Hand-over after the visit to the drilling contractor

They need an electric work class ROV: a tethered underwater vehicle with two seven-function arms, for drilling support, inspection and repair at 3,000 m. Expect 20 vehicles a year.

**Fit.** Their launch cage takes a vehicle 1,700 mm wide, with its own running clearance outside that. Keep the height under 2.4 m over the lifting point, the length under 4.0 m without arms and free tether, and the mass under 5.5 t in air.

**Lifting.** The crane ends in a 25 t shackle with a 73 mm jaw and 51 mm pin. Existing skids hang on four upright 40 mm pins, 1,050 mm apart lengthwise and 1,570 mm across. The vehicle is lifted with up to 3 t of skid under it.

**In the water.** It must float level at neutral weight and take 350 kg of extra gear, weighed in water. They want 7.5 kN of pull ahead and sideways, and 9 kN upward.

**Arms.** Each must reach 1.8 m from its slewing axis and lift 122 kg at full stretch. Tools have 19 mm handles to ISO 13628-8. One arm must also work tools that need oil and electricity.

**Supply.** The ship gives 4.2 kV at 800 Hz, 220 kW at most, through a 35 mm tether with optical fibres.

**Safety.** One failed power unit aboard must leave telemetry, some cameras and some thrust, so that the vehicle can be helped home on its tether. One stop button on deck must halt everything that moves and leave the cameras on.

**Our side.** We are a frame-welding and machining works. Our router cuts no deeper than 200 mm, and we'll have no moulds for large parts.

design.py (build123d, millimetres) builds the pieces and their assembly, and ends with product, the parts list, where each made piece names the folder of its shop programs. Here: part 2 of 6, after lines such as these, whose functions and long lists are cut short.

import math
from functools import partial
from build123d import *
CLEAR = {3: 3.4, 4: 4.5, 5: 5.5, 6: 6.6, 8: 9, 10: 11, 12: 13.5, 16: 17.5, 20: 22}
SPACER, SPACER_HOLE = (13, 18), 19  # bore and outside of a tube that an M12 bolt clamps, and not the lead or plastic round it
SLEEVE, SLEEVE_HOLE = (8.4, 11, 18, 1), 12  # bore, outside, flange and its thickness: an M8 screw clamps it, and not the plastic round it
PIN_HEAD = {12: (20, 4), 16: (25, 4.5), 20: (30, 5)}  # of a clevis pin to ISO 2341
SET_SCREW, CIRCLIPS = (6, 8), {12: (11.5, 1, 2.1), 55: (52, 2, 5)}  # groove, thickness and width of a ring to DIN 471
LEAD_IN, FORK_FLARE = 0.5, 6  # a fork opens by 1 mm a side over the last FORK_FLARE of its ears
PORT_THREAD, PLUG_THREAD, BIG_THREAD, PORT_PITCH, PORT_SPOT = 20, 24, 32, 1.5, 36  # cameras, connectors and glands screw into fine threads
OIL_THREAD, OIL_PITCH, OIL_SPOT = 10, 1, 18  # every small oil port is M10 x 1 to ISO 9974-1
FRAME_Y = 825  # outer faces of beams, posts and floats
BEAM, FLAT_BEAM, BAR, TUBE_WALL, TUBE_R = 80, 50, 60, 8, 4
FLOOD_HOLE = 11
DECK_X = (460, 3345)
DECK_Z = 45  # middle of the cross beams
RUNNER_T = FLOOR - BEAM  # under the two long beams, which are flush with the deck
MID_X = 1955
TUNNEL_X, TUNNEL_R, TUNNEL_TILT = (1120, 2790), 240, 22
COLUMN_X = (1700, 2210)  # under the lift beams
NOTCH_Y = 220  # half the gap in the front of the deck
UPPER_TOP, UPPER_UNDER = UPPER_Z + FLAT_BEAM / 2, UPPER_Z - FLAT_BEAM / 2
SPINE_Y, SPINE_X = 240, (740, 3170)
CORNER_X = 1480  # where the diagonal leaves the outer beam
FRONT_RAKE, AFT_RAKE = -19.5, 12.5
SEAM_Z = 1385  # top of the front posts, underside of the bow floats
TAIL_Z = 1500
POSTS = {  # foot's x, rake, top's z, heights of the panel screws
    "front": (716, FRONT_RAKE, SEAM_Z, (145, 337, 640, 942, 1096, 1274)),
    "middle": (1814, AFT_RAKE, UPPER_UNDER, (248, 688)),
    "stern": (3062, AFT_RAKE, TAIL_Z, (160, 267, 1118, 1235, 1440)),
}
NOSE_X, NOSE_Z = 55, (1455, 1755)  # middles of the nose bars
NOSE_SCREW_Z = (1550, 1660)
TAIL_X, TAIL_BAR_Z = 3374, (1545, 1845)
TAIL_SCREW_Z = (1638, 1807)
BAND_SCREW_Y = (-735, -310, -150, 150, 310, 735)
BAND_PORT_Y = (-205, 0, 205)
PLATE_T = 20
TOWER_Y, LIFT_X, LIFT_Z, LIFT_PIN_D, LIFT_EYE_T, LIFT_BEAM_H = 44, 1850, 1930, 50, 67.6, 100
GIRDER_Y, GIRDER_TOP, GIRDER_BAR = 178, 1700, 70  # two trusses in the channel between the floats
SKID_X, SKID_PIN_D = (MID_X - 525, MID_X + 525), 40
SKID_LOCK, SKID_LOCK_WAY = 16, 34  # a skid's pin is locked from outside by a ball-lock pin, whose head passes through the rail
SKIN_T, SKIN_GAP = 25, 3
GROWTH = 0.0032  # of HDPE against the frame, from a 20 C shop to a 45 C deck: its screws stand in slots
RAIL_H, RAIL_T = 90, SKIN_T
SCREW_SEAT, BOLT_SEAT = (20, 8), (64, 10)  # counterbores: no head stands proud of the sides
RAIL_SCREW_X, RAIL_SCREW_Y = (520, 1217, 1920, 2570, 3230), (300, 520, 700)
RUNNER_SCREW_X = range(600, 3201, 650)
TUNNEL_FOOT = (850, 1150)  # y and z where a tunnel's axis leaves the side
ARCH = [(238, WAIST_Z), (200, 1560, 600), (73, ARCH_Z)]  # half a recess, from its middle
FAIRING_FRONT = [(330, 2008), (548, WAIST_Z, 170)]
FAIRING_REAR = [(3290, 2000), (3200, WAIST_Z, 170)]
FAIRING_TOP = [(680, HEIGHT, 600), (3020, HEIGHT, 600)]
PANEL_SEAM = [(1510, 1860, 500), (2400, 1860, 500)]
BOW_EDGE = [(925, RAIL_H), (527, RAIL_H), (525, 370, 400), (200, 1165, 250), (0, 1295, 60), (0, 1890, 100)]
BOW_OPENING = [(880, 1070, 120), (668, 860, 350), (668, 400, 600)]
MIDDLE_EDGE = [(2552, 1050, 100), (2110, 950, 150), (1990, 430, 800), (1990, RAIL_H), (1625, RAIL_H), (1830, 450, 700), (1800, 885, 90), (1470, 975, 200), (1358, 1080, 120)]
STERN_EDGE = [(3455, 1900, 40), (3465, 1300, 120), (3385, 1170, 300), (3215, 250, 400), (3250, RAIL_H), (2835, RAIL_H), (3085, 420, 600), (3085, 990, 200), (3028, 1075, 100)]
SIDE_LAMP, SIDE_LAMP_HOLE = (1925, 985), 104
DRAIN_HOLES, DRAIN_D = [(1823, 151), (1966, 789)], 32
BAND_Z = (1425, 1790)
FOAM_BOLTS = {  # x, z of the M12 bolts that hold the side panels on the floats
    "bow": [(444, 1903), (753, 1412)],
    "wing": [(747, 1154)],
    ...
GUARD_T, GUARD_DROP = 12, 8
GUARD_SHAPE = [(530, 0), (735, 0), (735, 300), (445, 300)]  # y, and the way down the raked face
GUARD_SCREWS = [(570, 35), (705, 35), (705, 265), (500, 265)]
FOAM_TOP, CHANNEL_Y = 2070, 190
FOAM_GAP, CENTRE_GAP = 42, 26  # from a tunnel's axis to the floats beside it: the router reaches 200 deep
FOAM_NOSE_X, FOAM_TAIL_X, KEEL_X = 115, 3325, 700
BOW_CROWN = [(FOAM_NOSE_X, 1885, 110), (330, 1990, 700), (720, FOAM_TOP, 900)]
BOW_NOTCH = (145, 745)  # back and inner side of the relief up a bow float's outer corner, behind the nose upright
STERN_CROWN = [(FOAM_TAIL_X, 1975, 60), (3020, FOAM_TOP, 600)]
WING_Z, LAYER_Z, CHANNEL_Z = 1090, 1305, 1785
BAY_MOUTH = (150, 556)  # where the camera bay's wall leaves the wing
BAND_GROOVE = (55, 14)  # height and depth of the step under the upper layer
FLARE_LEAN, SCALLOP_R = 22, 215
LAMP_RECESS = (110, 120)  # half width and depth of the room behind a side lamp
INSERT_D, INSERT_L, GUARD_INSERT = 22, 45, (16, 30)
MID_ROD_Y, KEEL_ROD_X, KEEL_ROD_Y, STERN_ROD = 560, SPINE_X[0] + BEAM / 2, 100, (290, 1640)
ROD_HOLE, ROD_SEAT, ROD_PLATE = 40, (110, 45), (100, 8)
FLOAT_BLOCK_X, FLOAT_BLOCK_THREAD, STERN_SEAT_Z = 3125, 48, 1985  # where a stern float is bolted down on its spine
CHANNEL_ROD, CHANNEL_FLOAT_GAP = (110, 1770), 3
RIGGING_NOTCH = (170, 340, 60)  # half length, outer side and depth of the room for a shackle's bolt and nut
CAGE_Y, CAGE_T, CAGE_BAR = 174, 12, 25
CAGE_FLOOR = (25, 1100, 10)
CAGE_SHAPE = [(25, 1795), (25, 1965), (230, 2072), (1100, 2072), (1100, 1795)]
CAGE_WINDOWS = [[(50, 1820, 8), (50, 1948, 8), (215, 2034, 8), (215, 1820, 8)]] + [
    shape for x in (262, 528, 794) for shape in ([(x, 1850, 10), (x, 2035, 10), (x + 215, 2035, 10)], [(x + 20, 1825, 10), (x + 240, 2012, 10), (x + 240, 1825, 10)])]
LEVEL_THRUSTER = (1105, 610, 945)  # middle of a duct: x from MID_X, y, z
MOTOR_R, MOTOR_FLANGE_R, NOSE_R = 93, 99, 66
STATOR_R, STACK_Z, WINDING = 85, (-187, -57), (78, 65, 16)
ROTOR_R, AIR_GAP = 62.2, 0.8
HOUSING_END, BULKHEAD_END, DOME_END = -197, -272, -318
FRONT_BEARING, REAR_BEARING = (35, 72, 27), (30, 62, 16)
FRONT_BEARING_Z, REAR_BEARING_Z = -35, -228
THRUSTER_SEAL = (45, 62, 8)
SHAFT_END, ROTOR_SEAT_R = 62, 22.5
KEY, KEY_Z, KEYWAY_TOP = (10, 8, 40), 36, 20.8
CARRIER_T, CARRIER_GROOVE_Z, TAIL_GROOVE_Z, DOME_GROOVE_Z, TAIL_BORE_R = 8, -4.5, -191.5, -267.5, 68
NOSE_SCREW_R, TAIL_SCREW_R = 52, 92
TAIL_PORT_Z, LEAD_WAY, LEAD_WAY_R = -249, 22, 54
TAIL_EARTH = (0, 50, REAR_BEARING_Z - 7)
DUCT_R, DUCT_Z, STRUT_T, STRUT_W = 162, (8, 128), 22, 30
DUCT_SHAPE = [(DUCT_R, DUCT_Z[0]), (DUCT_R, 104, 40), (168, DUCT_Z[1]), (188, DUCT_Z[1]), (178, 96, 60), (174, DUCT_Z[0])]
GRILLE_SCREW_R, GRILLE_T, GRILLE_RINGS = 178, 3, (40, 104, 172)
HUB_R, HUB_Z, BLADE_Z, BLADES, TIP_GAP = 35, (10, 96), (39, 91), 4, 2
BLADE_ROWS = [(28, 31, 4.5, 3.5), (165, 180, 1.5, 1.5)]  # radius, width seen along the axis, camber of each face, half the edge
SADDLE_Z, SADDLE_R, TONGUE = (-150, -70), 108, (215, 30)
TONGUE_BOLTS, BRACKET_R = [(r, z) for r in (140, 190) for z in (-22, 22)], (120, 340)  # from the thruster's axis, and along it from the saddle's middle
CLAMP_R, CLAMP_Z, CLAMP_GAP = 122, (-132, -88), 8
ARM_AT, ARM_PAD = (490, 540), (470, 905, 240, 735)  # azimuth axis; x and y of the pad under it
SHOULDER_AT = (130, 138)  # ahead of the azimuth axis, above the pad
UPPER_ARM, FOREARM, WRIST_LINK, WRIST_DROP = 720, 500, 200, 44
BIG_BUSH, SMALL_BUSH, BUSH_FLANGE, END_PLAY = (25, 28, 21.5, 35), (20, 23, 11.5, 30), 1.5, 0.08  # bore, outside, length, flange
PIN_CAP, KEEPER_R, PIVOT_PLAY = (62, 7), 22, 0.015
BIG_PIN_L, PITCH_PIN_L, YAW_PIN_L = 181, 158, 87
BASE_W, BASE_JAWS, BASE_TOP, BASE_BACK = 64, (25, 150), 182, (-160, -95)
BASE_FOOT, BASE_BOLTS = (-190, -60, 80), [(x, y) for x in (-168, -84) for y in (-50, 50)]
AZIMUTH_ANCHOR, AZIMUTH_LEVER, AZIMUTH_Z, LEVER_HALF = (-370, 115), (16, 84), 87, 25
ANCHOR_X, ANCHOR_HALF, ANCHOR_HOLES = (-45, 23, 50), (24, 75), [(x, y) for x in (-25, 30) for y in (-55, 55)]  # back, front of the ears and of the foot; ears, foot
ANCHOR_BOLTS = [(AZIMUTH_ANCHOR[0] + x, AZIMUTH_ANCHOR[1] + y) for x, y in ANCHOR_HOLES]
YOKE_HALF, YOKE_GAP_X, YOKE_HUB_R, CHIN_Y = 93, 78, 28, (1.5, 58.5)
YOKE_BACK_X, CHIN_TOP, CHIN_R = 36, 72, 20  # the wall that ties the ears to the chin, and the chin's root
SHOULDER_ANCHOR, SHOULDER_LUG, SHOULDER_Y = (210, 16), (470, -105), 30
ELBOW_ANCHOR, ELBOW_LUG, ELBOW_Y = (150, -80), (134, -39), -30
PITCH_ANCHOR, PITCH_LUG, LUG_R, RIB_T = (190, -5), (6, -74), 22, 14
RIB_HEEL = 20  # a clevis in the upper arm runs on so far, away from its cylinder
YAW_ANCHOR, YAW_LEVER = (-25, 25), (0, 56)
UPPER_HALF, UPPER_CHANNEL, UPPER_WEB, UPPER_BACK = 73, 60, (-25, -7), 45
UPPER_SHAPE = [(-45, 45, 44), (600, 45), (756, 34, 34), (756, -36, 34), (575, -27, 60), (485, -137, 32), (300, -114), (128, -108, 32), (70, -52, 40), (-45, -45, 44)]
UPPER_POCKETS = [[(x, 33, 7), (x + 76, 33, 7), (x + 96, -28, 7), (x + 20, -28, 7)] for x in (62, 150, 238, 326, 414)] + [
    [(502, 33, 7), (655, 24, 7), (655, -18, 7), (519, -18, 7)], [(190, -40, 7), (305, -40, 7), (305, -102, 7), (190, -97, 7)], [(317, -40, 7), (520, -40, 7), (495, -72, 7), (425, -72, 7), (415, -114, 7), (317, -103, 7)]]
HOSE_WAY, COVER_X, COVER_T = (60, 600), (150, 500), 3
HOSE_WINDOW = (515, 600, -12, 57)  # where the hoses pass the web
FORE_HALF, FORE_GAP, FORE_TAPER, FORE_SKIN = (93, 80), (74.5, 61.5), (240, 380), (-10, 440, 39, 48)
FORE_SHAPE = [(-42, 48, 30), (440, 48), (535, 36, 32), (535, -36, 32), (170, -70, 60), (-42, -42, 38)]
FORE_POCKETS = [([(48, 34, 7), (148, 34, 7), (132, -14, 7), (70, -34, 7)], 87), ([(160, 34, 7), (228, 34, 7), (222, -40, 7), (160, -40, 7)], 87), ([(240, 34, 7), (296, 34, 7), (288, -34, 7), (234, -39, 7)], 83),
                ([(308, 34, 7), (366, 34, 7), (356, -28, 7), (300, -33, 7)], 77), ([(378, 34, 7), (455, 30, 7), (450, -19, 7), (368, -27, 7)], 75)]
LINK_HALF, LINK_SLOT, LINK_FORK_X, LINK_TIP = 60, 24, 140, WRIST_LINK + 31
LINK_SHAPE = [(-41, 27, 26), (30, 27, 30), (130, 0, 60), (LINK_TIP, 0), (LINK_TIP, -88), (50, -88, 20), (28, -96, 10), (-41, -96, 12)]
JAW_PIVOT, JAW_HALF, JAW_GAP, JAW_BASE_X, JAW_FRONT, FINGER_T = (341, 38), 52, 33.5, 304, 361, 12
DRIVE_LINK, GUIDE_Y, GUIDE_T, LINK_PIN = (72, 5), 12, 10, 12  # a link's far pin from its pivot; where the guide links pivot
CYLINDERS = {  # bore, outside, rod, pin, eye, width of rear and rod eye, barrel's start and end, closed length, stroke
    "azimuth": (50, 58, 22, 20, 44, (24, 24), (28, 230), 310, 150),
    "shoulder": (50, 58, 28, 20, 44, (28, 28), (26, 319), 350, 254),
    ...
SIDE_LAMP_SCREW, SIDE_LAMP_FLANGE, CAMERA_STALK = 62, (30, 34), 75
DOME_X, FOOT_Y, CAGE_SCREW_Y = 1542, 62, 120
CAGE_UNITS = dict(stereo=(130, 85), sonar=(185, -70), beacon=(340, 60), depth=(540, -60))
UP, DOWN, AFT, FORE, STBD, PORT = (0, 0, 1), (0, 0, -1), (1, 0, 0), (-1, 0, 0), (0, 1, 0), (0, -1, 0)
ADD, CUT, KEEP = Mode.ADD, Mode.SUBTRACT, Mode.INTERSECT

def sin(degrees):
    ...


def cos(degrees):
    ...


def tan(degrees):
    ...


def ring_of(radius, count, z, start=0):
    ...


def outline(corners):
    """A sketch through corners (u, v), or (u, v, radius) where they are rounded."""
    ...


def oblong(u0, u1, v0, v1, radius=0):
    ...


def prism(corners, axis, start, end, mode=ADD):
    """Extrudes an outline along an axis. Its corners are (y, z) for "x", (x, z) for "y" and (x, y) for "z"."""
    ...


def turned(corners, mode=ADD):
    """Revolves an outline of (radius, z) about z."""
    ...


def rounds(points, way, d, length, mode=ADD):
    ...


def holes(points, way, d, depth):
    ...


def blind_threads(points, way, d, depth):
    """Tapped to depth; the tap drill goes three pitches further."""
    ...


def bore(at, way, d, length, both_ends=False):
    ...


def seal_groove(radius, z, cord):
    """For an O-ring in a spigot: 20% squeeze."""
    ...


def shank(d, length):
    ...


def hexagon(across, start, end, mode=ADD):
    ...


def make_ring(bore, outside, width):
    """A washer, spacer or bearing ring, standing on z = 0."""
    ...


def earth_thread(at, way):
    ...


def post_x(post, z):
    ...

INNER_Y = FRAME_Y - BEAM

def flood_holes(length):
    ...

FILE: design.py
def make_lift_eye():
    """Its upper hole takes the 51 pin of a 25 t shackle to RR-C-271, whose jaw is 73 wide."""
    with BuildPart() as eye:
        prism(oblong(-65, 65, -65, 205, 60), "z", 0, LIFT_EYE_T)
        for y, d in ((0, LIFT_PIN_D + 0.4), (140, 54)):
            bore((0, y, 0), UP, d, LIFT_EYE_T, True)
    return eye.part


def make_lift_pin():
    grip = 2 * TOWER_Y + PLATE_T
    with BuildPart() as pin:
        turned([(0, 8), (34, 8), (35, 7), (35, 0), (LIFT_PIN_D / 2, 0), (LIFT_PIN_D / 2, 1.5 - grip), (LIFT_PIN_D / 2 - 1, 0.5 - grip), (0, 0.5 - grip)])
        blind_threads([(0, 0, 0.5 - grip)], UP, 20, 36)
    return pin.part


def make_thruster_bracket():
    """x is the distance from the thruster's axis, y runs along it."""
    with BuildPart() as plate:
        prism(oblong(*BRACKET_R, -55, 55, 10), "z", 0, PLATE_T)
        holes([(*p, 0) for p in TONGUE_BOLTS], UP, CLEAR[16], PLATE_T)
    return plate.part


def make_cage_side():
    with BuildPart() as plate:
        prism(CAGE_SHAPE, "z", 0, CAGE_T)
        for window in CAGE_WINDOWS:
            prism(window, "z", 0, CAGE_T, CUT)
    return plate.part


def make_cage_bar():
    with BuildPart() as bar:
        Box(2 * CAGE_Y - CAGE_T, CAGE_BAR, CAGE_BAR)
    return bar.part


def make_cage_floor():
    x0, x1, thick = CAGE_FLOOR
    with BuildPart() as plate:
        prism(oblong(x0, x1, 2 - CHANNEL_Y, CHANNEL_Y - 2, 5), "z", 0, thick)
        holes([(NOSE_X, s * CAGE_SCREW_Y, 0) for s in (-1, 1)], UP, CLEAR[10], thick)
        holes([(KEEL_ROD_X, s * KEEL_ROD_Y, 0) for s in (-1, 1)], UP, CLEAR[20], thick)
        holes([(x, y + s * FOOT_Y, 0) for x, y in CAGE_UNITS.values() for s in (-1, 1)], UP, 8, thick)
    return plate.part


# ================================================================ floats, in the vehicle's coordinates on the port side
def tunnel(x):
    way = (0, sin(TUNNEL_TILT), cos(TUNNEL_TILT))
    holes([Vector(x, -TUNNEL_FOOT[0], TUNNEL_FOOT[1]) - Vector(way) * 500], way, 2 * TUNNEL_R, 1800)


def scallop(end):
    """Room for a level thruster and its wash; end is -1 at the bow and 1 at the stern."""
    way = Vector(-end * cos(45), -sin(45), 0)
    holes([Vector(MID_X + end * LEVEL_THRUSTER[0], -LEVEL_THRUSTER[1], LEVEL_THRUSTER[2]) - way * 1000], way, 2 * SCALLOP_R, 2000)


def insert_seats(bolts, shift=0):
    holes([(x - shift, -FRAME_Y, z) for x, z in FOAM_BOLTS[bolts]], STBD, INSERT_D, INSERT_L)


def mirrored(piece, plane=Plane.XZ):
    with BuildPart() as other_hand:
        add(mirror(piece, plane, mode=Mode.PRIVATE))
    return other_hand.part


def make_port_bow_float():
    end = TUNNEL_X[0] - FOAM_GAP
    with BuildPart() as foam:
        prism([(FOAM_NOSE_X, SEAM_Z), *BOW_CROWN, (end, FOAM_TOP), (end, SEAM_Z)], "y", -FRAME_Y, -CHANNEL_Y)
        prism(oblong(0, BOW_NOTCH[0], -FRAME_Y - 10, -BOW_NOTCH[1]), "z", SEAM_Z, FOAM_TOP, CUT)
        tunnel(TUNNEL_X[0])
        insert_seats("bow")
    return foam.part


def make_starboard_bow_float():
    return mirrored(make_port_bow_float())


def wing_face(y, down):
    """A point on a wing float's raked front, so far down from its top edge."""
    z = SEAM_Z - down * cos(FRONT_RAKE)
    return Vector(post_x("front", z) - 50, y, z)


WING_NORMAL = Vector(-cos(FRONT_RAKE), 0, sin(FRONT_RAKE))


def make_port_wing_float():
    end = TUNNEL_X[0] - FOAM_GAP
    ahead_of = lambda x: [(0, SEAM_Z), (post_x("front", SEAM_Z) + x, SEAM_Z), (post_x("front", WING_Z) + x, WING_Z), (0, WING_Z)]
    with BuildPart() as foam:
        prism([(BAY_MOUTH[0], -FRAME_Y), (end, -FRAME_Y), (end, -CHANNEL_Y), (KEEL_X, -CHANNEL_Y), (BAY_MOUTH[0], -BAY_MOUTH[1])], "z", WING_Z, SEAM_Z)
        prism(ahead_of(-50), "y", -FRAME_Y, 0, CUT)
        prism(ahead_of(52), "y", -FRAME_Y, 5 - INNER_Y, CUT)  # rebate for the post
        tunnel(TUNNEL_X[0])
        scallop(-1)
        insert_seats("wing")
        holes([wing_face(-y, down + GUARD_DROP) for y, down in GUARD_SCREWS], -WING_NORMAL, *GUARD_INSERT)
    return foam.part


def make_starboard_wing_float():
    return mirrored(make_port_wing_float())


def make_port_stern_float():
    start, seat = TUNNEL_X[1] + FOAM_GAP, ROD_SEAT[0] / 2
    with BuildPart() as foam:
        prism([(start, WING_Z), (FOAM_TAIL_X - (TAIL_Z - WING_Z) * tan(AFT_RAKE), WING_Z), (FOAM_TAIL_X, TAIL_Z), *STERN_CROWN, (start, FOAM_TOP)], "y", -FRAME_Y, -CHANNEL_Y)
        tunnel(TUNNEL_X[1])
        scallop(1)
        insert_seats("stern")
        holes([(start, -STERN_ROD[0], STERN_ROD[1])], AFT, ROD_HOLE, FOAM_TAIL_X - start)
        holes([(FLOAT_BLOCK_X, -SPINE_Y, WING_Z)], UP, ROD_HOLE, STERN_SEAT_Z - WING_Z)
        prism(oblong(FLOAT_BLOCK_X - seat, FLOAT_BLOCK_X + seat, -SPINE_Y - seat, 0, 30), "z", STERN_SEAT_Z, FOAM_TOP, CUT)
    return foam.part


def make_starboard_stern_float():
    return mirrored(make_port_stern_float())


MID_HALF = MID_X - TUNNEL_X[0] - FOAM_GAP
MID_RODS = [(x - MID_X, -MID_ROD_Y) for x in COLUMN_X]


def middle_layer(z0, z1, bolts):
    """x is measured from MID_X, so that the layer serves either side."""
    prism(oblong(-MID_HALF, MID_HALF, -FRAME_Y, -CHANNEL_Y), "z", z0, z1)
    for x in TUNNEL_X:
        tunnel(x - MID_X)
    insert_seats(bolts, MID_X)
    holes([(x, y, z0) for x, y in MID_RODS], UP, ROD_HOLE, z1 - z0)


def make_upper_float():
    half, side, deep = RIGGING_NOTCH
    with BuildPart() as foam:
        middle_layer(LAYER_Z, FOAM_TOP, "upper")
        holes([(x, y, FOAM_TOP) for x, y in MID_RODS], DOWN, *ROD_SEAT)
        prism(oblong(-half, half, -side, 0, 30), "z", FOAM_TOP - deep, FOAM_TOP, CUT)
    return foam.part


def flare(end):
    """The plane by which a recess widens down to the frame's diagonal; its normal points into the water."""
    return Plane((end * (MID_X - CORNER_X), -FRAME_Y, UPPER_TOP), z_dir=(end * cos(45) * cos(FLARE_LEAN), -sin(45) * cos(FLARE_LEAN), -sin(FLARE_LEAN)))


def make_lower_float():
    groove_y = (LAYER_Z - TUNNEL_FOOT[1]) * tan(TUNNEL_TILT) - TUNNEL_FOOT[0]
    with BuildPart() as foam:
        middle_layer(UPPER_TOP, LAYER_Z, "lower")
        for end in (-1, 1):
            split(bisect_by=flare(end), keep=Keep.BOTTOM)
        holes([(x - MID_X, groove_y + 15, LAYER_Z) for x in TUNNEL_X], DOWN, 2 * (TUNNEL_R + BAND_GROOVE[1]), BAND_GROOVE[0])
        prism(oblong(-LAMP_RECESS[0], LAMP_RECESS[0], UPPER_TOP - 50, SIDE_LAMP[1] + 58, 30), "y", -FRAME_Y, LAMP_RECESS[1] - FRAME_Y, CUT)
    return foam.part


def centre_float(x0, z0, z1):
    with BuildPart() as foam:
        prism(oblong(x0, TUNNEL_X[0] - CENTRE_GAP, -CHANNEL_Y, CHANNEL_Y), "z", z0, z1)
        holes([(KEEL_ROD_X, s * KEEL_ROD_Y, z0) for s in (-1, 1)], UP, ROD_HOLE, z1 - z0)
    return foam.part


def make_keel_float():
    return centre_float(KEEL_X, UPPER_TOP, BAND_Z[0])


def make_nose_float():
    return centre_float(FOAM_NOSE_X, BAND_Z[0], CHANNEL_Z)


def make_tail_float():
    start = TUNNEL_X[1] + CENTRE_GAP
    with BuildPart() as foam:
        prism([(start, SEAM_Z), (FOAM_TAIL_X, SEAM_Z), *STERN_CROWN, (start, FOAM_TOP)], "y", -CHANNEL_Y, CHANNEL_Y)
    return foam.part


CHANNEL_FLOAT_X = (2 * TUNNEL_X[1] - FOAM_TAIL_X, TUNNEL_X[1] - FOAM_GAP)  # as long as a stern float, for the same rods


def make_channel_float():
    """Lies on the girders, over the aft bottle."""
    (x0, x1), half = CHANNEL_FLOAT_X, CHANNEL_Y - CHANNEL_FLOAT_GAP
    with BuildPart() as foam:
        prism(oblong(x0, x1, -half, half), "z", GIRDER_TOP, FOAM_TOP)
        holes([(x0, s * CHANNEL_ROD[0], CHANNEL_ROD[1]) for s in (-1, 1)], AFT, ROD_HOLE, x1 - x0)
    return foam.part


def make_rod_plate():
    return make_ring(CLEAR[20], *ROD_PLATE)


def make_rod_spacer():
    return make_ring(CLEAR[20], ROD_PLATE[0], FOAM_GAP - PLATE_T / 2)


def foam_insert(d, outside, length):
    with BuildPart() as insert:
        turned(oblong(d / 2, outside / 2 - 0.1, -length, 0))
    return insert.part


def make_panel_insert():
    return foam_insert(12, INSERT_D, INSERT_L)


def make_guard_insert():
    return foam_insert(8, *GUARD_INSERT)


# ================================================================ skin: flat panels, drawn with the vehicle's x and z as x and y
def arch(x, side):
    return [(x + side * c[0], *c[1:]) for c in ARCH]


def post_screws(post):
    return [(post_x(post, z), z) for z in POSTS[post][3]]


PANEL_SCREWS = {
    "bow": post_screws("front") + [(NOSE_X, z) for z in NOSE_SCREW_Z],
    "middle": post_screws("middle"),
    "stern": post_screws("stern") + [(TAIL_X, z) for z in TAIL_SCREW_Z],
}


def slots(points, middle, d, z0, z1):
    """Holes that are drawn out along the line from middle, as far as the plastic grows and shrinks there."""
    with BuildSketch(Plane.XY.offset(z0), mode=Mode.PRIVATE) as shapes:
        for at in map(Vector, points):
            travel = round((at - middle).length * GROWTH, 1)
            if travel > (SLEEVE_HOLE - SLEEVE[1]) / 2:
                SlotCenterPoint(at, at + (at - middle).normalized() * travel, d)
            else:
                with Locations(at):
                    Circle(d / 2)
    extrude(shapes.sketch, amount=z1 - z0, dir=UP, mode=CUT)


def middle_of(points):
    return sum(map(Vector, points), Vector()) / len(points)


def sunk_slots(screws, middle, thick=SKIN_T):
    """For M8 screws whose heads lie under the +z face."""
    slots(screws, middle, SLEEVE_HOLE, 0, thick)
    slots(screws, middle, SCREW_SEAT[0], thick - SCREW_SEAT[1], thick)


def panel(corners, screws=(), bolts=()):
    extrude(offset(outline(corners), -SKIN_GAP, kind=Kind.INTERSECTION, mode=Mode.PRIVATE), amount=SKIN_T, dir=UP)
    if screws:
        sunk_slots(screws, middle_of([*screws, *bolts]))
    if bolts:
        slots(bolts, middle_of([*screws, *bolts]), SPACER_HOLE, 0, SKIN_T)
        holes([(*p, SKIN_T) for p in bolts], DOWN, *BOLT_SEAT)


def make_port_bow_plate():
    with BuildPart() as plate:
        panel([*BOW_EDGE, *FAIRING_FRONT, arch(TUNNEL_X[0], -1)[0], *BOW_OPENING], PANEL_SCREWS["bow"], FOAM_BOLTS["wing"])
    return plate.part


def make_starboard_bow_plate():
    return mirrored(make_port_bow_plate(), Plane.XY)


def make_port_middle_plate():
    with BuildPart() as plate:
        panel([arch(TUNNEL_X[0], 1)[0], arch(TUNNEL_X[1], -1)[0], *MIDDLE_EDGE], PANEL_SCREWS["middle"], FOAM_BOLTS["lower"])
        holes([(*SIDE_LAMP, 0)], UP, SIDE_LAMP_HOLE, SKIN_T)
        holes([(SIDE_LAMP[0] + s * SIDE_LAMP_SCREW, SIDE_LAMP[1], 0) for s in (-1, 1)], UP, 6, SKIN_T)
        holes([(*p, 0) for p in DRAIN_HOLES], UP, DRAIN_D, SKIN_T)
    return plate.part


def make_starboard_middle_plate():
    return mirrored(make_port_middle_plate(), Plane.XY)


def make_port_stern_plate():
    with BuildPart() as plate:
        panel([arch(TUNNEL_X[1], 1)[0], *FAIRING_REAR[::-1], *STERN_EDGE], PANEL_SCREWS["stern"])
    return plate.part


def make_starboard_stern_plate():
    return mirrored(make_port_stern_plate(), Plane.XY)


def make_port_fairing():
    fore, aft = TUNNEL_X
    crown = lambda corners: [*corners[:-1], (*corners[-1], 12)]
    under = [*crown(arch(aft, 1)), arch(aft, -1)[-1], *PANEL_SEAM[::-1], arch(fore, 1)[-1], *crown(arch(fore, -1))[::-1]]
    with BuildPart() as plate:
        panel([*FAIRING_FRONT[::-1], *FAIRING_TOP, *FAIRING_REAR, *under], bolts=FOAM_BOLTS["bow"] + FOAM_BOLTS["stern"] + FOAM_BOLTS["upper"][::3])
    return plate.part


def make_starboard_fairing():
    return mirrored(make_port_fairing(), Plane.XY)


def make_centre_panel():
    with BuildPart() as plate:
        panel([*arch(TUNNEL_X[0], 1), *PANEL_SEAM, *arch(TUNNEL_X[1], -1)[::-1]], bolts=[p for p in FOAM_BOLTS["upper"] if p[1] < PANEL_SEAM[0][1]])
    return plate.part


def make_band():
    """The nose band, drawn with the vehicle's y and z as x and y. A second one closes the tail."""
    screws = [(y, z) for y in BAND_SCREW_Y for z in NOSE_Z]
    with BuildPart() as plate:
        panel(oblong(-FRAME_Y, FRAME_Y, *BAND_Z))
        slots(screws, middle_of(screws), SLEEVE_HOLE, 0, SKIN_T)
        holes([(y, z, 0) for y in BAND_PORT_Y for z in NOSE_Z], UP, 25, SKIN_T)
    return plate.part


def make_wing_guard():
    with BuildPart() as plate:
        prism([(*c, 8) for c in GUARD_SHAPE], "z", 0, GUARD_T)
        holes([(*p, 0) for p in GUARD_SCREWS], UP, SLEEVE_HOLE, GUARD_T)
    return plate.part


def rail(start, end, screws, locks=()):
    screws = [(u, DECK_Z) for u in screws]
    with BuildPart() as strip:
        prism(oblong(start, end, 0, RAIL_H, 10), "z", 0, RAIL_T)
        sunk_slots(screws, middle_of(screws))
        if locks:
            holes([(u, DECK_Z, 0) for u in locks], UP, SKID_LOCK_WAY, RAIL_T)
    return strip.part


def make_side_rail():
    return rail(DECK_X[0] - RAIL_T, DECK_X[1] + RAIL_T, RAIL_SCREW_X, SKID_X)


def make_bow_rail():
    return rail(NOTCH_Y, FRAME_Y - SKIN_GAP, RAIL_SCREW_Y)


def make_stern_rail():
    return rail(SKIN_GAP - FRAME_Y, FRAME_Y - SKIN_GAP, [s * y for s in (-1, 1) for y in RAIL_SCREW_Y[::2]])


def make_runner():
    """The vehicle stands on two of them, one under each long beam."""
    screws = [(x, 0) for x in RUNNER_SCREW_X]
    with BuildPart() as strip:
        prism(oblong(*DECK_X, -BEAM / 2, BEAM / 2, 10), "z", 0, RUNNER_T)
        sunk_slots(screws, middle_of(screws), RUNNER_T)
        holes([(x, 0, 0) for x in SKID_X], UP, SKID_PIN_D + 6, RUNNER_T)
        holes([(DECK_X[0] + x, 0, 0) for x in flood_holes(DECK_X[1] - DECK_X[0])], UP, FLOOD_HOLE, RUNNER_T)
    return strip.part


# ================================================================ thruster
FIT = 0.02  # a spigot's radius is this much under its bore's


def make_motor_housing():
    seat, floor = FRONT_BEARING[1] / 2, STACK_Z[1] + WINDING[2] + 2
    with BuildPart() as housing:
        turned([(seat + 1, 0), (NOSE_R, 0), (MOTOR_R, -32, 25), (MOTOR_R, -168), (MOTOR_FLANGE_R, -174), (MOTOR_FLANGE_R, HOUSING_END), (STATOR_R + 1, HOUSING_END), (STATOR_R, HOUSING_END + 2),
                (STATOR_R, STACK_Z[1]), (STATOR_R - 4, STACK_Z[1]), (STATOR_R - 4, floor), (seat - 3, floor), (seat - 3, FRONT_BEARING_Z), (seat, FRONT_BEARING_Z), (seat, -2)])
        blind_threads(ring_of(NOSE_SCREW_R, 3, 0, 60), DOWN, 10, 23)
        blind_threads(ring_of(TAIL_SCREW_R, 4, HOUSING_END, 45), UP, 6, 15)
    return housing.part


def make_stator():
    outer, inner, overhang = WINDING
    z0, z1 = STACK_Z
    with BuildPart() as stator:
        turned(oblong(ROTOR_R + AIR_GAP, STATOR_R - FIT, z0, z1))
        turned([(inner, z0 - overhang), (outer - 4, z0 - overhang), (outer, z0 - overhang + 4), (outer, z1 + overhang - 4), (outer - 4, z1 + overhang), (inner, z1 + overhang)])
    return stator.part


def make_rotor():
    with BuildPart() as rotor:
        turned(oblong(ROTOR_SEAT_R, ROTOR_R, *STACK_Z))
    return rotor.part


def make_thruster_shaft():
    nose, tail, shoulder = FRONT_BEARING[0] / 2, REAR_BEARING[0] / 2, REAR_BEARING_Z + REAR_BEARING[2]
    with BuildPart() as shaft:
        turned([(0, SHAFT_END), (nose - 1, SHAFT_END), (nose, SHAFT_END - 1), (nose, FRONT_BEARING_Z), (22, FRONT_BEARING_Z), (22, -45), (27, -45), (27, STACK_Z[1]), (ROTOR_SEAT_R + 0.015, STACK_Z[1]),
                (ROTOR_SEAT_R + 0.015, STACK_Z[0]), (19, STACK_Z[0] - 6), (19, shoulder), (tail, shoulder), (tail, REAR_BEARING_Z + 1), (tail - 1, REAR_BEARING_Z), (0, REAR_BEARING_Z)])
        with BuildSketch(Plane((nose - 5, 0, KEY_Z), x_dir=UP, z_dir=AFT)):
            SlotOverall(KEY[2], KEY[0])
        extrude(amount=KEY[1], mode=CUT)
        blind_threads([(0, 0, SHAFT_END)], DOWN, 12, 26)
    return shaft.part


def make_seal_sleeve():
    bore, outer, z0 = FRONT_BEARING[0] / 2 + FIT, THRUSTER_SEAL[0] / 2, FRONT_BEARING_Z + FRONT_BEARING[2]
    with BuildPart() as sleeve:
        turned([(bore, z0), (outer, z0), (outer, HUB_Z[0] - 2), (outer - 1, HUB_Z[0]), (bore, HUB_Z[0])])
    return sleeve.part


def make_seal_carrier():
    spigot, seat, z0 = FRONT_BEARING[1] / 2 - FIT, THRUSTER_SEAL[1] / 2, FRONT_BEARING_Z + FRONT_BEARING[2]
    with BuildPart() as carrier:
        turned([(seat + 1, z0), (spigot - LEAD_IN, z0), (spigot, z0 + LEAD_IN), *seal_groove(spigot, CARRIER_GROOVE_Z, 2), (spigot, 0), (NOSE_R, 0), (NOSE_R, CARRIER_T), (seat + LEAD_IN, CARRIER_T),
                (seat, CARRIER_T - LEAD_IN), (seat, -LEAD_IN), (seat - 4, -LEAD_IN), (seat - 4, z0 + 2), (seat + 1, z0 + 2)])
        holes(ring_of(NOSE_SCREW_R, 3, 0, 60), UP, CLEAR[10], CARRIER_T)
    return carrier.part


def make_tail_bulkhead():
    spigot, seat, floor = STATOR_R - FIT, REAR_BEARING[1] / 2, REAR_BEARING_Z + REAR_BEARING[2] + 2
    with BuildPart() as cap:
        turned([(WINDING[0] + 1.5, STACK_Z[0]), (spigot - LEAD_IN, STACK_Z[0]), (spigot, STACK_Z[0] - LEAD_IN), *seal_groove(spigot, TAIL_GROOVE_Z, 2.5)[::-1], (spigot, HOUSING_END), (MOTOR_FLANGE_R, HOUSING_END),
                (MOTOR_FLANGE_R, BULKHEAD_END), (TAIL_BORE_R + LEAD_IN, BULKHEAD_END), (TAIL_BORE_R, BULKHEAD_END + 1), (TAIL_BORE_R, REAR_BEARING_Z - 7),
                (seat - 4, REAR_BEARING_Z - 7), (seat - 4, REAR_BEARING_Z - 1), (seat, REAR_BEARING_Z - 1), (seat, floor - 1), (seat + 1, floor), (WINDING[0] + 1.5, floor)])
        holes(ring_of(TAIL_SCREW_R, 4, BULKHEAD_END, 45), UP, CLEAR[6], HOUSING_END - BULKHEAD_END)
        holes([(LEAD_WAY_R, 0, floor)], DOWN, LEAD_WAY, 30)  # for the motor's leads and the oil
        holes([(MOTOR_FLANGE_R, 0, TAIL_PORT_Z)], FORE, PORT_SPOT, 3)
        holes([(MOTOR_FLANGE_R, 0, TAIL_PORT_Z)], FORE, PLUG_THREAD, 40)
        holes([(-MOTOR_FLANGE_R, 0, TAIL_PORT_Z)], AFT, OIL_SPOT, 2)
        holes([(-MOTOR_FLANGE_R, 0, TAIL_PORT_Z)], AFT, OIL_THREAD, 40)
        earth_thread(TAIL_EARTH, UP)
    return cap.part


def make_tail_dome():
    z, spigot = BULKHEAD_END, TAIL_BORE_R - FIT
    with BuildPart() as dome:
        turned([(60, z + 9), (spigot - LEAD_IN, z + 9), (spigot, z + 9 - LEAD_IN), *seal_groove(spigot, DOME_GROOVE_Z, 2.5)[::-1], (spigot, z), (MOTOR_FLANGE_R, z), (MOTOR_FLANGE_R, z - 8), (84, z - 8), (84, DOME_END, 36),
                (0, DOME_END), (0, DOME_END + 12), (46, DOME_END + 12), (60, z - 20)])
        holes(ring_of(TAIL_SCREW_R, 4, z, 45), DOWN, CLEAR[6], 8)
    return dome.part


def sector_windows(inner, outer, count, web, corner):
    """Windows between two radii, parted by spokes of the width web."""
    with BuildSketch(mode=Mode.PRIVATE) as windows:
        Circle(outer)
        Circle(inner, mode=CUT)
        with PolarLocations(outer, count):
            Rectangle(2 * outer, web, mode=CUT)
        fillet(windows.vertices().filter_by(lambda v: abs(v.Y) > 1e-6), corner)
    return windows.sketch


def duct_on_struts(stock=0):
    low, high = DUCT_Z[0] - stock, DUCT_Z[0] + STRUT_T
    turned(DUCT_SHAPE)
    turned([(HUB_R + 3, low), (DUCT_SHAPE[-1][0], low), (DUCT_SHAPE[-1][0], high + 5), (DUCT_R, high + 5), (DUCT_R, high, 4), (HUB_R + 3, high)])
    extrude(Pos(0, 0, low) * sector_windows(NOSE_R, DUCT_R, 3, STRUT_W, 14), amount=high + 5 - low, dir=UP, mode=CUT)


def make_duct():
    z0, z1 = DUCT_Z
    with BuildPart() as duct:
        duct_on_struts()
        holes(ring_of(NOSE_SCREW_R, 3, z0, 60), UP, CLEAR[10], STRUT_T)
        holes(ring_of(NOSE_SCREW_R, 3, z0 + STRUT_T, 60), DOWN, 18, 10)
        blind_threads(ring_of(GRILLE_SCREW_R, 3, z1), DOWN, 6, 16)
    return duct.part


def make_grille():
    with BuildPart() as grille:
        rounds([(0, 0, 0)], UP, 2 * DUCT_SHAPE[3][0], GRILLE_T)
        for inner, outer, count in zip(GRILLE_RINGS, GRILLE_RINGS[1:], (6, 12)):
            extrude(sector_windows(inner + 2, outer - 2, count, 4, 3), amount=GRILLE_T, dir=UP, mode=CUT)
        holes([(0, 0, 0)], UP, 2 * GRILLE_RINGS[0] - 4, GRILLE_T)
        holes(ring_of(GRILLE_SCREW_R, 3, 0), UP, CLEAR[6], GRILLE_T)
    return grille.part


def blade_section(radius, width, camber, edge):
    """A lens with blunt edges, rising from one edge to the other: the same pitch at every radius."""
    low, high = Vector(-width / 2, radius, BLADE_Z[0]), Vector(width / 2, radius, BLADE_Z[1])
    land, bulge, middle = Vector(0, 0, edge), (high - low).cross(Vector(STBD)).normalized() * camber, (low + high) / 2
    return Wire([Edge.make_line(low - land, low + land), Edge.make_three_point_arc(low + land, middle + land + bulge, high + land),
                 Edge.make_line(high + land, high - land), Edge.make_three_point_arc(high - land, middle - land - bulge, low - land)])


def bladed_hub(z0, z1):
    blade = Solid.make_loft([blade_section(*row) for row in BLADE_ROWS], ruled=True)
    rounds([(0, 0, z0)], UP, 2 * HUB_R, z1 - z0)
    with PolarLocations(0, BLADES):
        add(blade)
    turned(oblong(DUCT_R - TIP_GAP, 2 * DUCT_R, *DUCT_Z), CUT)


def make_propeller():
    with BuildPart() as propeller:
        bladed_hub(*HUB_Z)
        holes([(0, 0, 0)], UP, FRONT_BEARING[0] + 2 * FIT, DUCT_Z[1])
        prism(oblong(0, KEYWAY_TOP, -KEY[0] / 2, KEY[0] / 2), "z", *HUB_Z, CUT)
    return propeller.part


def make_spinner():
    z, spigot = HUB_Z[1], FRONT_BEARING[0] / 2 - 0.05
    with BuildPart() as cone:
        turned([(6.75, z - 10), (spigot - LEAD_IN, z - 10), (spigot, z - 9.5), (spigot, z), (HUB_R, z), (HUB_R, z + 6, 12), (15, z + 28), (10, z + 28), (10, z + 14), (6.75, z + 14)])
    return cone.part


def make_saddle():
    """A slit collar; its tongue lies on a 20 mm plate whose middle holds the thruster's axis."""
    z0, z1 = SADDLE_Z
    with BuildPart() as saddle:
        with BuildSketch(Plane.XY.offset(z0)) as plan:
            Circle(SADDLE_R)
            add(outline(oblong(0, TONGUE[0], PLATE_T / 2, PLATE_T / 2 + TONGUE[1])))
            add(outline(oblong(-CLAMP_R - 12, 0, -22, 22)))
            fillet(plan.vertices().filter_by(lambda v: abs(math.hypot(v.X, v.Y) - SADDLE_R) < 1e-3 and abs(v.Y) > 1), 9.5)
            Circle(MOTOR_R + FIT, mode=CUT)
        extrude(amount=z1 - z0)
        prism(oblong(-CLAMP_R - 12, 0, -CLAMP_GAP / 2, CLAMP_GAP / 2), "z", z0, z1, CUT)
        holes([(r, PLATE_T / 2, (z0 + z1) / 2 + z) for r, z in TONGUE_BOLTS], STBD, 16, TONGUE[1])
        holes([(-CLAMP_R, 0, z) for z in CLAMP_Z], STBD, CLEAR[10], 22)
        holes([(-CLAMP_R, 0, z) for z in CLAMP_Z], PORT, 10, 22)
    return saddle.part


# ================================================================ arm
def in_plane(point, y):
    return (point[0], y, point[1])


def eye_slot(cylinder, middle, end=1):
    half = CYLINDERS[cylinder][5][end] / 2 + 0.5
    return middle - half, middle + half

def fork_gap(root, tip, half, radius=0, middle=0):
    """The room between two ears, with the lead-in at their tips."""
    way = math.copysign(1, tip - root)
    side = [(root, half, radius) if radius else (root, half), (tip - way * FORK_FLARE, half), (tip, half + 1), (tip + way * 40, half + 1)]
    return [(c[0], middle + s * c[1], *c[2:]) for s in (1, -1) for c in side[::s]]


def keeper_threads(at, way, across):
    """For the two screws that hold a pivot pin's cap."""
    blind_threads([Vector(at) + Vector(across) * s * KEEPER_R for s in (-1, 1)], way, 6, 11)


PIN_SINK, PIN_PLAY = 5.5, 0.3
GUIDE_FACE = JAW_HALF + GUIDE_T + PIN_PLAY
ARM_PINS = {  # size; where the head bears and the way in; how far along the set screw meets it, and from which side
    "azimuth anchor": ((20, 50), (0, 0, AZIMUTH_Z + LEVER_HALF), DOWN, 6.25, STBD),
    "azimuth lever": ((20, 50), (*AZIMUTH_LEVER, AZIMUTH_Z + LEVER_HALF), DOWN, 6.25, STBD),
    "shoulder anchor": ((20, 50), in_plane(SHOULDER_ANCHOR, CHIN_Y[1] - PIN_SINK), PORT, 44, AFT),
    "shoulder lug": ((20, 70), in_plane(SHOULDER_LUG, UPPER_HALF), PORT, 14, DOWN),
    "elbow anchor": ((20, 70), in_plane(ELBOW_ANCHOR, -UPPER_HALF), STBD, 14, DOWN),
    "elbow lug": ((20, 90), in_plane(ELBOW_LUG, -FORE_HALF[0]), STBD, 30, DOWN),
    "pitch anchor": ((20, 85), in_plane(PITCH_ANCHOR, -FORE_POCKETS[1][1]), STBD, 24, DOWN),
    "pitch lug": ((20, 50), in_plane(PITCH_LUG, PIN_SINK - LINK_HALF), STBD, 44, DOWN),
    "yaw anchor": ((16, 100), (*YAW_ANCHOR, 13), DOWN, 92, FORE),
    "yaw lever": ((16, 40), (*YAW_LEVER, BUSH_FLANGE + PIN_SINK - LINK_SLOT), UP, 33, STBD),
    "finger": ((16, 95), (*JAW_PIVOT, JAW_HALF - PIN_SINK), DOWN, 88, AFT),
    "first guide": ((LINK_PIN, 28), (JAW_PIVOT[0], GUIDE_Y, GUIDE_FACE), DOWN, 20, AFT),
    "second guide": ((LINK_PIN, 28), (JAW_PIVOT[0], GUIDE_Y, -GUIDE_FACE), UP, 20, AFT),
}


def pin_hole(name, depth, sunk=0, beyond=0):
    """A clevis pin's hole and its set screw's. sunk: room for its head; beyond: the piece begins so far under the head."""
    (d, _), at, way, along, side = ARM_PINS[name]
    at, way = Vector(at), Vector(way)
    bore(at + way * beyond, way, d, depth)
    holes([at + way * along], side, SET_SCREW[0], d / 2 + 24)
    if sunk:
        holes([at], -way, PIN_HEAD[d][0] + 1, sunk)


LINK_ANODE = (20, 10, 6, 6)  # size, height, stud and its length
LINK_ANODES = {  # the bushes insulate a link from the frame's anodes, so each has its own: its seat, and the way that it faces
    "yoke": ((105, CHIN_Y[0], 35), PORT),
    "upper arm": ((118, 5 - UPPER_HALF, -17), PORT),
    "forearm": ((95, -FORE_POCKETS[0][1], 10), PORT),
    "wrist link": ((70, -LINK_HALF, -55), PORT),
    "knuckle": ((43, -20, BUSH_FLANGE - LINK_SLOT), DOWN),
    "jaw body": ((JAW_BASE_X - 1, 0, -JAW_HALF), DOWN),
}


def anode_thread(link):
    at, way = LINK_ANODES[link]
    blind_threads([at], -Vector(way), LINK_ANODE[2], LINK_ANODE[3] + 1)


def make_link_anode():
    d, high, stud_d, stud_l = LINK_ANODE
    with BuildPart() as button:
        turned([(0, 0), (d / 2, 0), (d / 2, high, 3), (0, high)])
        hexagon(5, high - 4, high, CUT)
        shank(stud_d, stud_l)
    return button.part


def make_flanged_bush(inside, outside, length, flange):
    r, top, tip = inside / 2 + 0.02, BUSH_FLANGE - END_PLAY, BUSH_FLANGE - length
    with BuildPart() as bush:
        turned([(r, top - LEAD_IN), (r + LEAD_IN, top), (flange / 2 - 1, top), (flange / 2, top - 1), (flange / 2, 0), (outside / 2, 0), (outside / 2, tip + 1), (outside / 2 - LEAD_IN, tip), (r + LEAD_IN, tip), (r, tip + LEAD_IN)])
    return bush.part


def pivot_pin(d, length, stock):
    """stock is left on the shank for grinding after it is hardened."""
    r, cap, thick = d / 2 - PIVOT_PLAY + stock, PIN_CAP[0] / 2, PIN_CAP[1]
    with BuildPart() as pin:
        turned([(0, thick), (cap - 1.5, thick), (cap, thick - 1.5), (cap, 0), (r, 0), (r, 2 + 2 * stock - length), (r - 1 - stock, -length), (0, -length)])
        holes([(s * KEEPER_R, 0, 0) for s in (-1, 1)], UP, CLEAR[6], thick)
    return pin.part


def make_main_pin(stock=0):
    return pivot_pin(BIG_BUSH[0], BIG_PIN_L, stock)


def make_pitch_pin(stock=0):
    return pivot_pin(SMALL_BUSH[0], PITCH_PIN_L, stock)


def make_yaw_pin(stock=0):
    return pivot_pin(SMALL_BUSH[0], YAW_PIN_L, stock)


def cylinder_eye(pin, eye, width, neck):
    """With its composite bush."""
    half = width / 2
    revolve(outline([(0, -half), (eye / 2 - 1, -half), (eye / 2, 1 - half), (eye / 2, half - 1), (eye / 2 - 1, half), (0, half)]), Axis.Y)
    prism(oblong(0, neck, -0.3 * eye, 0.3 * eye), "y", 1 - half, half - 1)
    bore((0, -half, 0), STBD, pin + 0.08, width, True)


def cylinder_ports(name):
    """Where the two hoses end, on the barrel's +z side."""
    outside, (start, end) = CYLINDERS[name][1], CYLINDERS[name][6]
    return [(x, 0, outside / 2 + 1.5) for x in (start + 40, end - 28)]


def make_barrel(name):
    inside, outside, rod, pin, eye, widths, (start, end), _, stroke = CYLINDERS[name]
    with BuildPart() as barrel:
        rounds([(start, 0, 0)], AFT, outside, end - start)
        chamfer(barrel.edges().filter_by(GeomType.CIRCLE), 1.5)
        rounds(cylinder_ports(name), DOWN, 14, 5)
        holes([(start + 8, 0, 0)], AFT, inside, stroke + 0.45 * inside)
        holes([(start + 9, 0, 0)], AFT, rod + 0.1, end - start)
        cylinder_eye(pin, eye, widths[0], start + 1)
    return barrel.part


def make_rod(name):
    """Its origin is its eye."""
    inside, _, rod, pin, eye, widths, (start, _), closed, _ = CYLINDERS[name]
    tail = start + 8 - closed
    with BuildPart() as ram:
        rounds([(tail, 0, 0)], AFT, inside - 0.1, 0.45 * inside - 0.5)
        rounds([(tail, 0, 0)], AFT, rod, -tail - eye / 2 + 5)
        cylinder_eye(pin, eye, widths[1], -eye / 2)
    return ram.part


def pad_threads(side):
    return [(ARM_AT[0] - x, side * ARM_AT[1] - y, 0) for x, y in BASE_BOLTS + ANCHOR_BOLTS]


def arm_pad(side):
    x0, x1, y0, y1 = ARM_PAD
    with BuildPart() as pad:
        prism(oblong(x0, x1, *sorted((side * y0, side * y1)), 10), "z", 0, PLATE_T)
        prism(oblong(x0 + 110, x1 - 115, *sorted((side * (y0 + 90), side * (y0 + 170))), 25), "z", 0, PLATE_T, CUT)
        holes(pad_threads(side), UP, 16, PLATE_T)
    return pad.part


def make_port_arm_pad():
    return arm_pad(-1)


def make_starboard_arm_pad():
    return arm_pad(1)


def make_arm_base():
    half, heel, (low, high), (back, front) = BASE_W / 2, BASE_FOOT[0], BASE_JAWS, BASE_BACK
    with BuildPart() as base:
        prism([(heel, 0), (half, 0), (half, BASE_TOP), (back, BASE_TOP, 40), (back, low, 12), (heel, low)], "y", -half, half)
        prism(fork_gap(front, half, (high - low) / 2, 12, (low + high) / 2), "y", -half, half, CUT)
        prism([(heel, -half), (half, -half, half), (half, half, half), (heel, half)], "z", 0, BASE_TOP, KEEP)
        prism(oblong(BASE_FOOT[0], BASE_FOOT[1], -BASE_FOOT[2], BASE_FOOT[2]), "z", 0, low)
        bore((0, 0, BASE_TOP), DOWN, BIG_BUSH[0], BASE_TOP)
        holes([(*p, 0) for p in BASE_BOLTS], UP, CLEAR[16], low)
        keeper_threads((0, 0, BASE_TOP), DOWN, AFT)
    return base.part


def make_anchor_block():
    (back, front, toe), (ear, foot), sole, top = ANCHOR_X, ANCHOR_HALF, BASE_JAWS[0], AZIMUTH_Z + LEVER_HALF
    with BuildPart() as block:
        prism(oblong(back, toe, -foot, foot), "z", 0, sole)
        prism(oblong(back, front, -ear, ear), "z", sole, top)
        prism(oblong(-LUG_R - 1, front, *eye_slot("azimuth", AZIMUTH_Z, 0)), "y", -ear, ear, CUT)
        pin_hole("azimuth anchor", top)
        holes([(*p, 0) for p in ANCHOR_HOLES], UP, CLEAR[16], sole)
    return block.part


def make_yoke():
    (px, pz), (ax, az), (lx, ly), r, lug = SHOULDER_AT, SHOULDER_ANCHOR, AZIMUTH_LEVER, YOKE_HUB_R, LUG_R
    low, high, ear, chin, root = BASE_JAWS[0] + BUSH_FLANGE, BASE_JAWS[1] - BUSH_FLANGE, 36, CHIN_TOP, 10
    back = YOKE_BACK_X
    with BuildPart() as yoke:
        prism([(-r, -r, r), (back - 10, -r - 6, 12), (back, -YOKE_HALF), (YOKE_GAP_X, -YOKE_HALF), (YOKE_GAP_X, YOKE_HALF), (back, YOKE_HALF), (back - 10, r + 6, 12), (-r, r, r)], "z", low, high)
        prism([(-r * cos(13), r * sin(13)), (60, 0), (60, YOKE_HALF), (52, YOKE_HALF, root), (lx + 17, ly + lug, 19), (lx - 19, ly + lug, 19)], "z", AZIMUTH_Z - LEVER_HALF, AZIMUTH_Z + LEVER_HALF)
        ear_root = [(60, pz - ear - root), (YOKE_GAP_X, pz - ear - root), (YOKE_GAP_X, pz - ear, root)]
        prism(ear_root + [(px + ear, pz - ear, ear - 1), (px + ear, pz + ear, ear - 1), (85, pz + ear, 40), (back + 9, high, 20), (back + 2, high)], "y", -YOKE_HALF, YOKE_HALF)
        prism(fork_gap(YOKE_GAP_X, px + ear, UPPER_HALF + BUSH_FLANGE, 9.5), "z", pz - ear - root, pz + ear, CUT)
        chin_root = [(YOKE_GAP_X, chin, CHIN_R), (YOKE_GAP_X, chin + CHIN_R), (52, chin + CHIN_R)]
        prism([(back - 5, low), (back + 1, low, 10), (back + 21, 4, 20), (140, 4, 60), (180, az - lug - 4, 60), (ax + lug, az - lug - 4, 21), (ax + lug, az + lug, 21), (ax - 42, az + lug, 30), (135, chin, 30)] + chin_root, "y", *CHIN_Y)
        prism(oblong(ax - 36, ax + 60, *eye_slot("shoulder", SHOULDER_Y, 0), 10), "z", -20, 70, CUT)
        prism(oblong(-60, lx + 32, *eye_slot("azimuth", AZIMUTH_Z), 10), "y", 17, ly + 30, CUT)
        bore((0, 0, low), UP, BIG_BUSH[1], high - low, True)
        bore((px, YOKE_HALF, pz), PORT, BIG_BUSH[0], 2 * YOKE_HALF)
        pin_hole("azimuth lever", 2 * LEVER_HALF)
        pin_hole("shoulder anchor", CHIN_Y[1] - CHIN_Y[0], PIN_SINK)
        keeper_threads((px, YOKE_HALF, pz), PORT, AFT)
        anode_thread("yoke")
    return yoke.part


def clevis_plan(x0, x1, cylinder, y):
    """In a channel's plan: the pad on the cheek and the free rib that take a cylinder's eye between them."""
    far, near = sorted(eye_slot(cylinder, y), key=abs)
    return [oblong(x0 - LUG_R, x1 + LUG_R, *sorted(sides)) for sides in ((near, 3 * y), (far, far - math.copysign(RIB_T, y)))]


def make_upper_arm():
    half, inner = UPPER_HALF, UPPER_CHANNEL
    with BuildPart() as link:
        prism(UPPER_SHAPE, "y", -half, half)
        with BuildSketch(Plane.XY.offset(UPPER_WEB[0])) as channel:
            add(outline(oblong(-100, UPPER_ARM + 100, -inner, inner)))
            for (x, _), heel, cylinder, y in ((SHOULDER_LUG, RIB_HEEL, "shoulder", SHOULDER_Y), (ELBOW_ANCHOR, -RIB_HEEL, "elbow", ELBOW_Y)):
                for shape in clevis_plan(*sorted((x, x + heel)), cylinder, y):
                    add(outline(shape), mode=CUT)
            fillet(channel.vertices().filter_by(lambda v: abs(abs(v.Y) - inner) < 1e-6 and 0 < v.X < UPPER_ARM), 10)
        extrude(amount=150, dir=DOWN, mode=CUT)
        prism(oblong(*HOSE_WAY, 3 - inner, inner - 3, 20), "z", UPPER_WEB[1], UPPER_BACK, CUT)
        prism(oblong(*HOSE_WINDOW, 20), "z", UPPER_WEB[0], UPPER_WEB[1], CUT)
        for pocket in UPPER_POCKETS:
            prism(pocket, "y", half - 5, half, CUT)
            prism(pocket, "y", -half, 5 - half, CUT)
        for x in (0, UPPER_ARM):
            bore((x, -half, 0), STBD, BIG_BUSH[1], 2 * half, True)
        for name in ("shoulder lug", "elbow anchor"):
            pin_hole(name, half)
        blind_threads([(*p, UPPER_BACK) for p in COVER_SCREWS], DOWN, 6, 12)
        anode_thread("upper arm")
    return link.part


COVER_SCREWS = [(x, s * (UPPER_HALF - 10)) for x in (COVER_X[0] + 15, COVER_X[1] - 15) for s in (-1, 1)]


def make_hose_cover():
    with BuildPart() as cover:
        prism(oblong(*COVER_X, -UPPER_HALF, UPPER_HALF, 8), "z", 0, COVER_T)
        holes([(*p, 0) for p in COVER_SCREWS], UP, CLEAR[6], COVER_T)
    return cover.part


def tapered_plan(wide, narrow):
    side = [(-100, wide), (FORE_TAPER[0], wide, 200), (FORE_TAPER[1], narrow, 200), (FOREARM + 100, narrow)]
    return side + [(c[0], -c[1], *c[2:]) for c in side[::-1]]


def make_forearm():
    x0, x1, under, top = FORE_SKIN
    with BuildPart() as link:
        prism(FORE_SHAPE, "y", -FORE_HALF[0], FORE_HALF[0])
        prism(tapered_plan(*FORE_HALF), "z", -100, top, KEEP)
        with BuildSketch(Plane.XY.offset(under)) as channel:
            add(outline(tapered_plan(*FORE_GAP)))
            for shape in clevis_plan(ELBOW_LUG[0], PITCH_ANCHOR[0], "elbow", ELBOW_Y):
                add(outline(shape), mode=CUT)
            fillet(channel.vertices().filter_by(lambda v: abs(v.Y + FORE_GAP[0]) < 1e-6 and 0 < v.X < PITCH_ANCHOR[0] + LUG_R + 1), 9.5)
        extrude(amount=150, dir=DOWN, mode=CUT)
        for root, tip, gap in ((x0, FORE_SHAPE[0][0], FORE_GAP[0]), (x1, FORE_SHAPE[2][0], FORE_GAP[1])):
            prism(fork_gap(root, tip, gap, 10), "z", -top, top, CUT)
        for pocket, floor in FORE_POCKETS:
            prism(pocket, "y", floor, FORE_HALF[0], CUT)
            prism(pocket, "y", -FORE_HALF[0], -floor, CUT)
        for x, bush, half in ((0, BIG_BUSH, FORE_HALF[0]), (FOREARM, SMALL_BUSH, FORE_HALF[1])):
            bore((x, half, 0), PORT, bush[0], 2 * half)
            keeper_threads((x, half, 0), PORT, AFT)
        for name in ("elbow lug", "pitch anchor"):
            pin_hole(name, FORE_HALF[0])
        _, at, way, along, _ = ARM_PINS["pitch anchor"]
        holes([Vector(at) + Vector(way) * along + Vector(DOWN) * 24], DOWN, 10, 60)  # for its set screw's key
        anode_thread("forearm")
    return link.part


def make_wrist_link():
    half, low, high = LINK_HALF, -WRIST_DROP - LINK_SLOT, -WRIST_DROP + LINK_SLOT
    slot = eye_slot("pitch", ELBOW_Y)
    with BuildPart() as link:
        prism(LINK_SHAPE, "y", -half, half)
        prism([(-50, -half), (100, -half), (LINK_TIP, -27, 26), (LINK_TIP, 27, 26), (100, half), (-50, half)], "z", -100, 50, KEEP)
        prism(fork_gap(LINK_FORK_X, LINK_TIP, LINK_SLOT, 10, -WRIST_DROP), "y", -half, half, CUT)
        prism(oblong(-60, WRIST_LINK, low, high), "y", 1, half, CUT)  # room for the yaw cylinder
        prism(oblong(-80, 40, *slot, 10), "z", -100, -17, CUT)
        prism(oblong(-80, -17, *slot, 10), "z", -20, 50, CUT)
        bore((0, -half, 0), STBD, SMALL_BUSH[1], 2 * half, True)
        bore((WRIST_LINK, 0, 0), DOWN, SMALL_BUSH[0], 100)
        pin_hole("pitch lug", half - PIN_SINK - 3, PIN_SINK)
        holes([in_plane(PITCH_LUG, half)], PORT, 8, half + 3)  # for a drift
        pin_hole("yaw anchor", 120, 20)
        keeper_threads((WRIST_LINK, 0, 0), DOWN, AFT)
        anode_thread("wrist link")
    return link.part


def round_x(radius, count, x, start=45):
    return [(x, u, v) for u, v, _ in ring_of(radius, count, 0, start)]
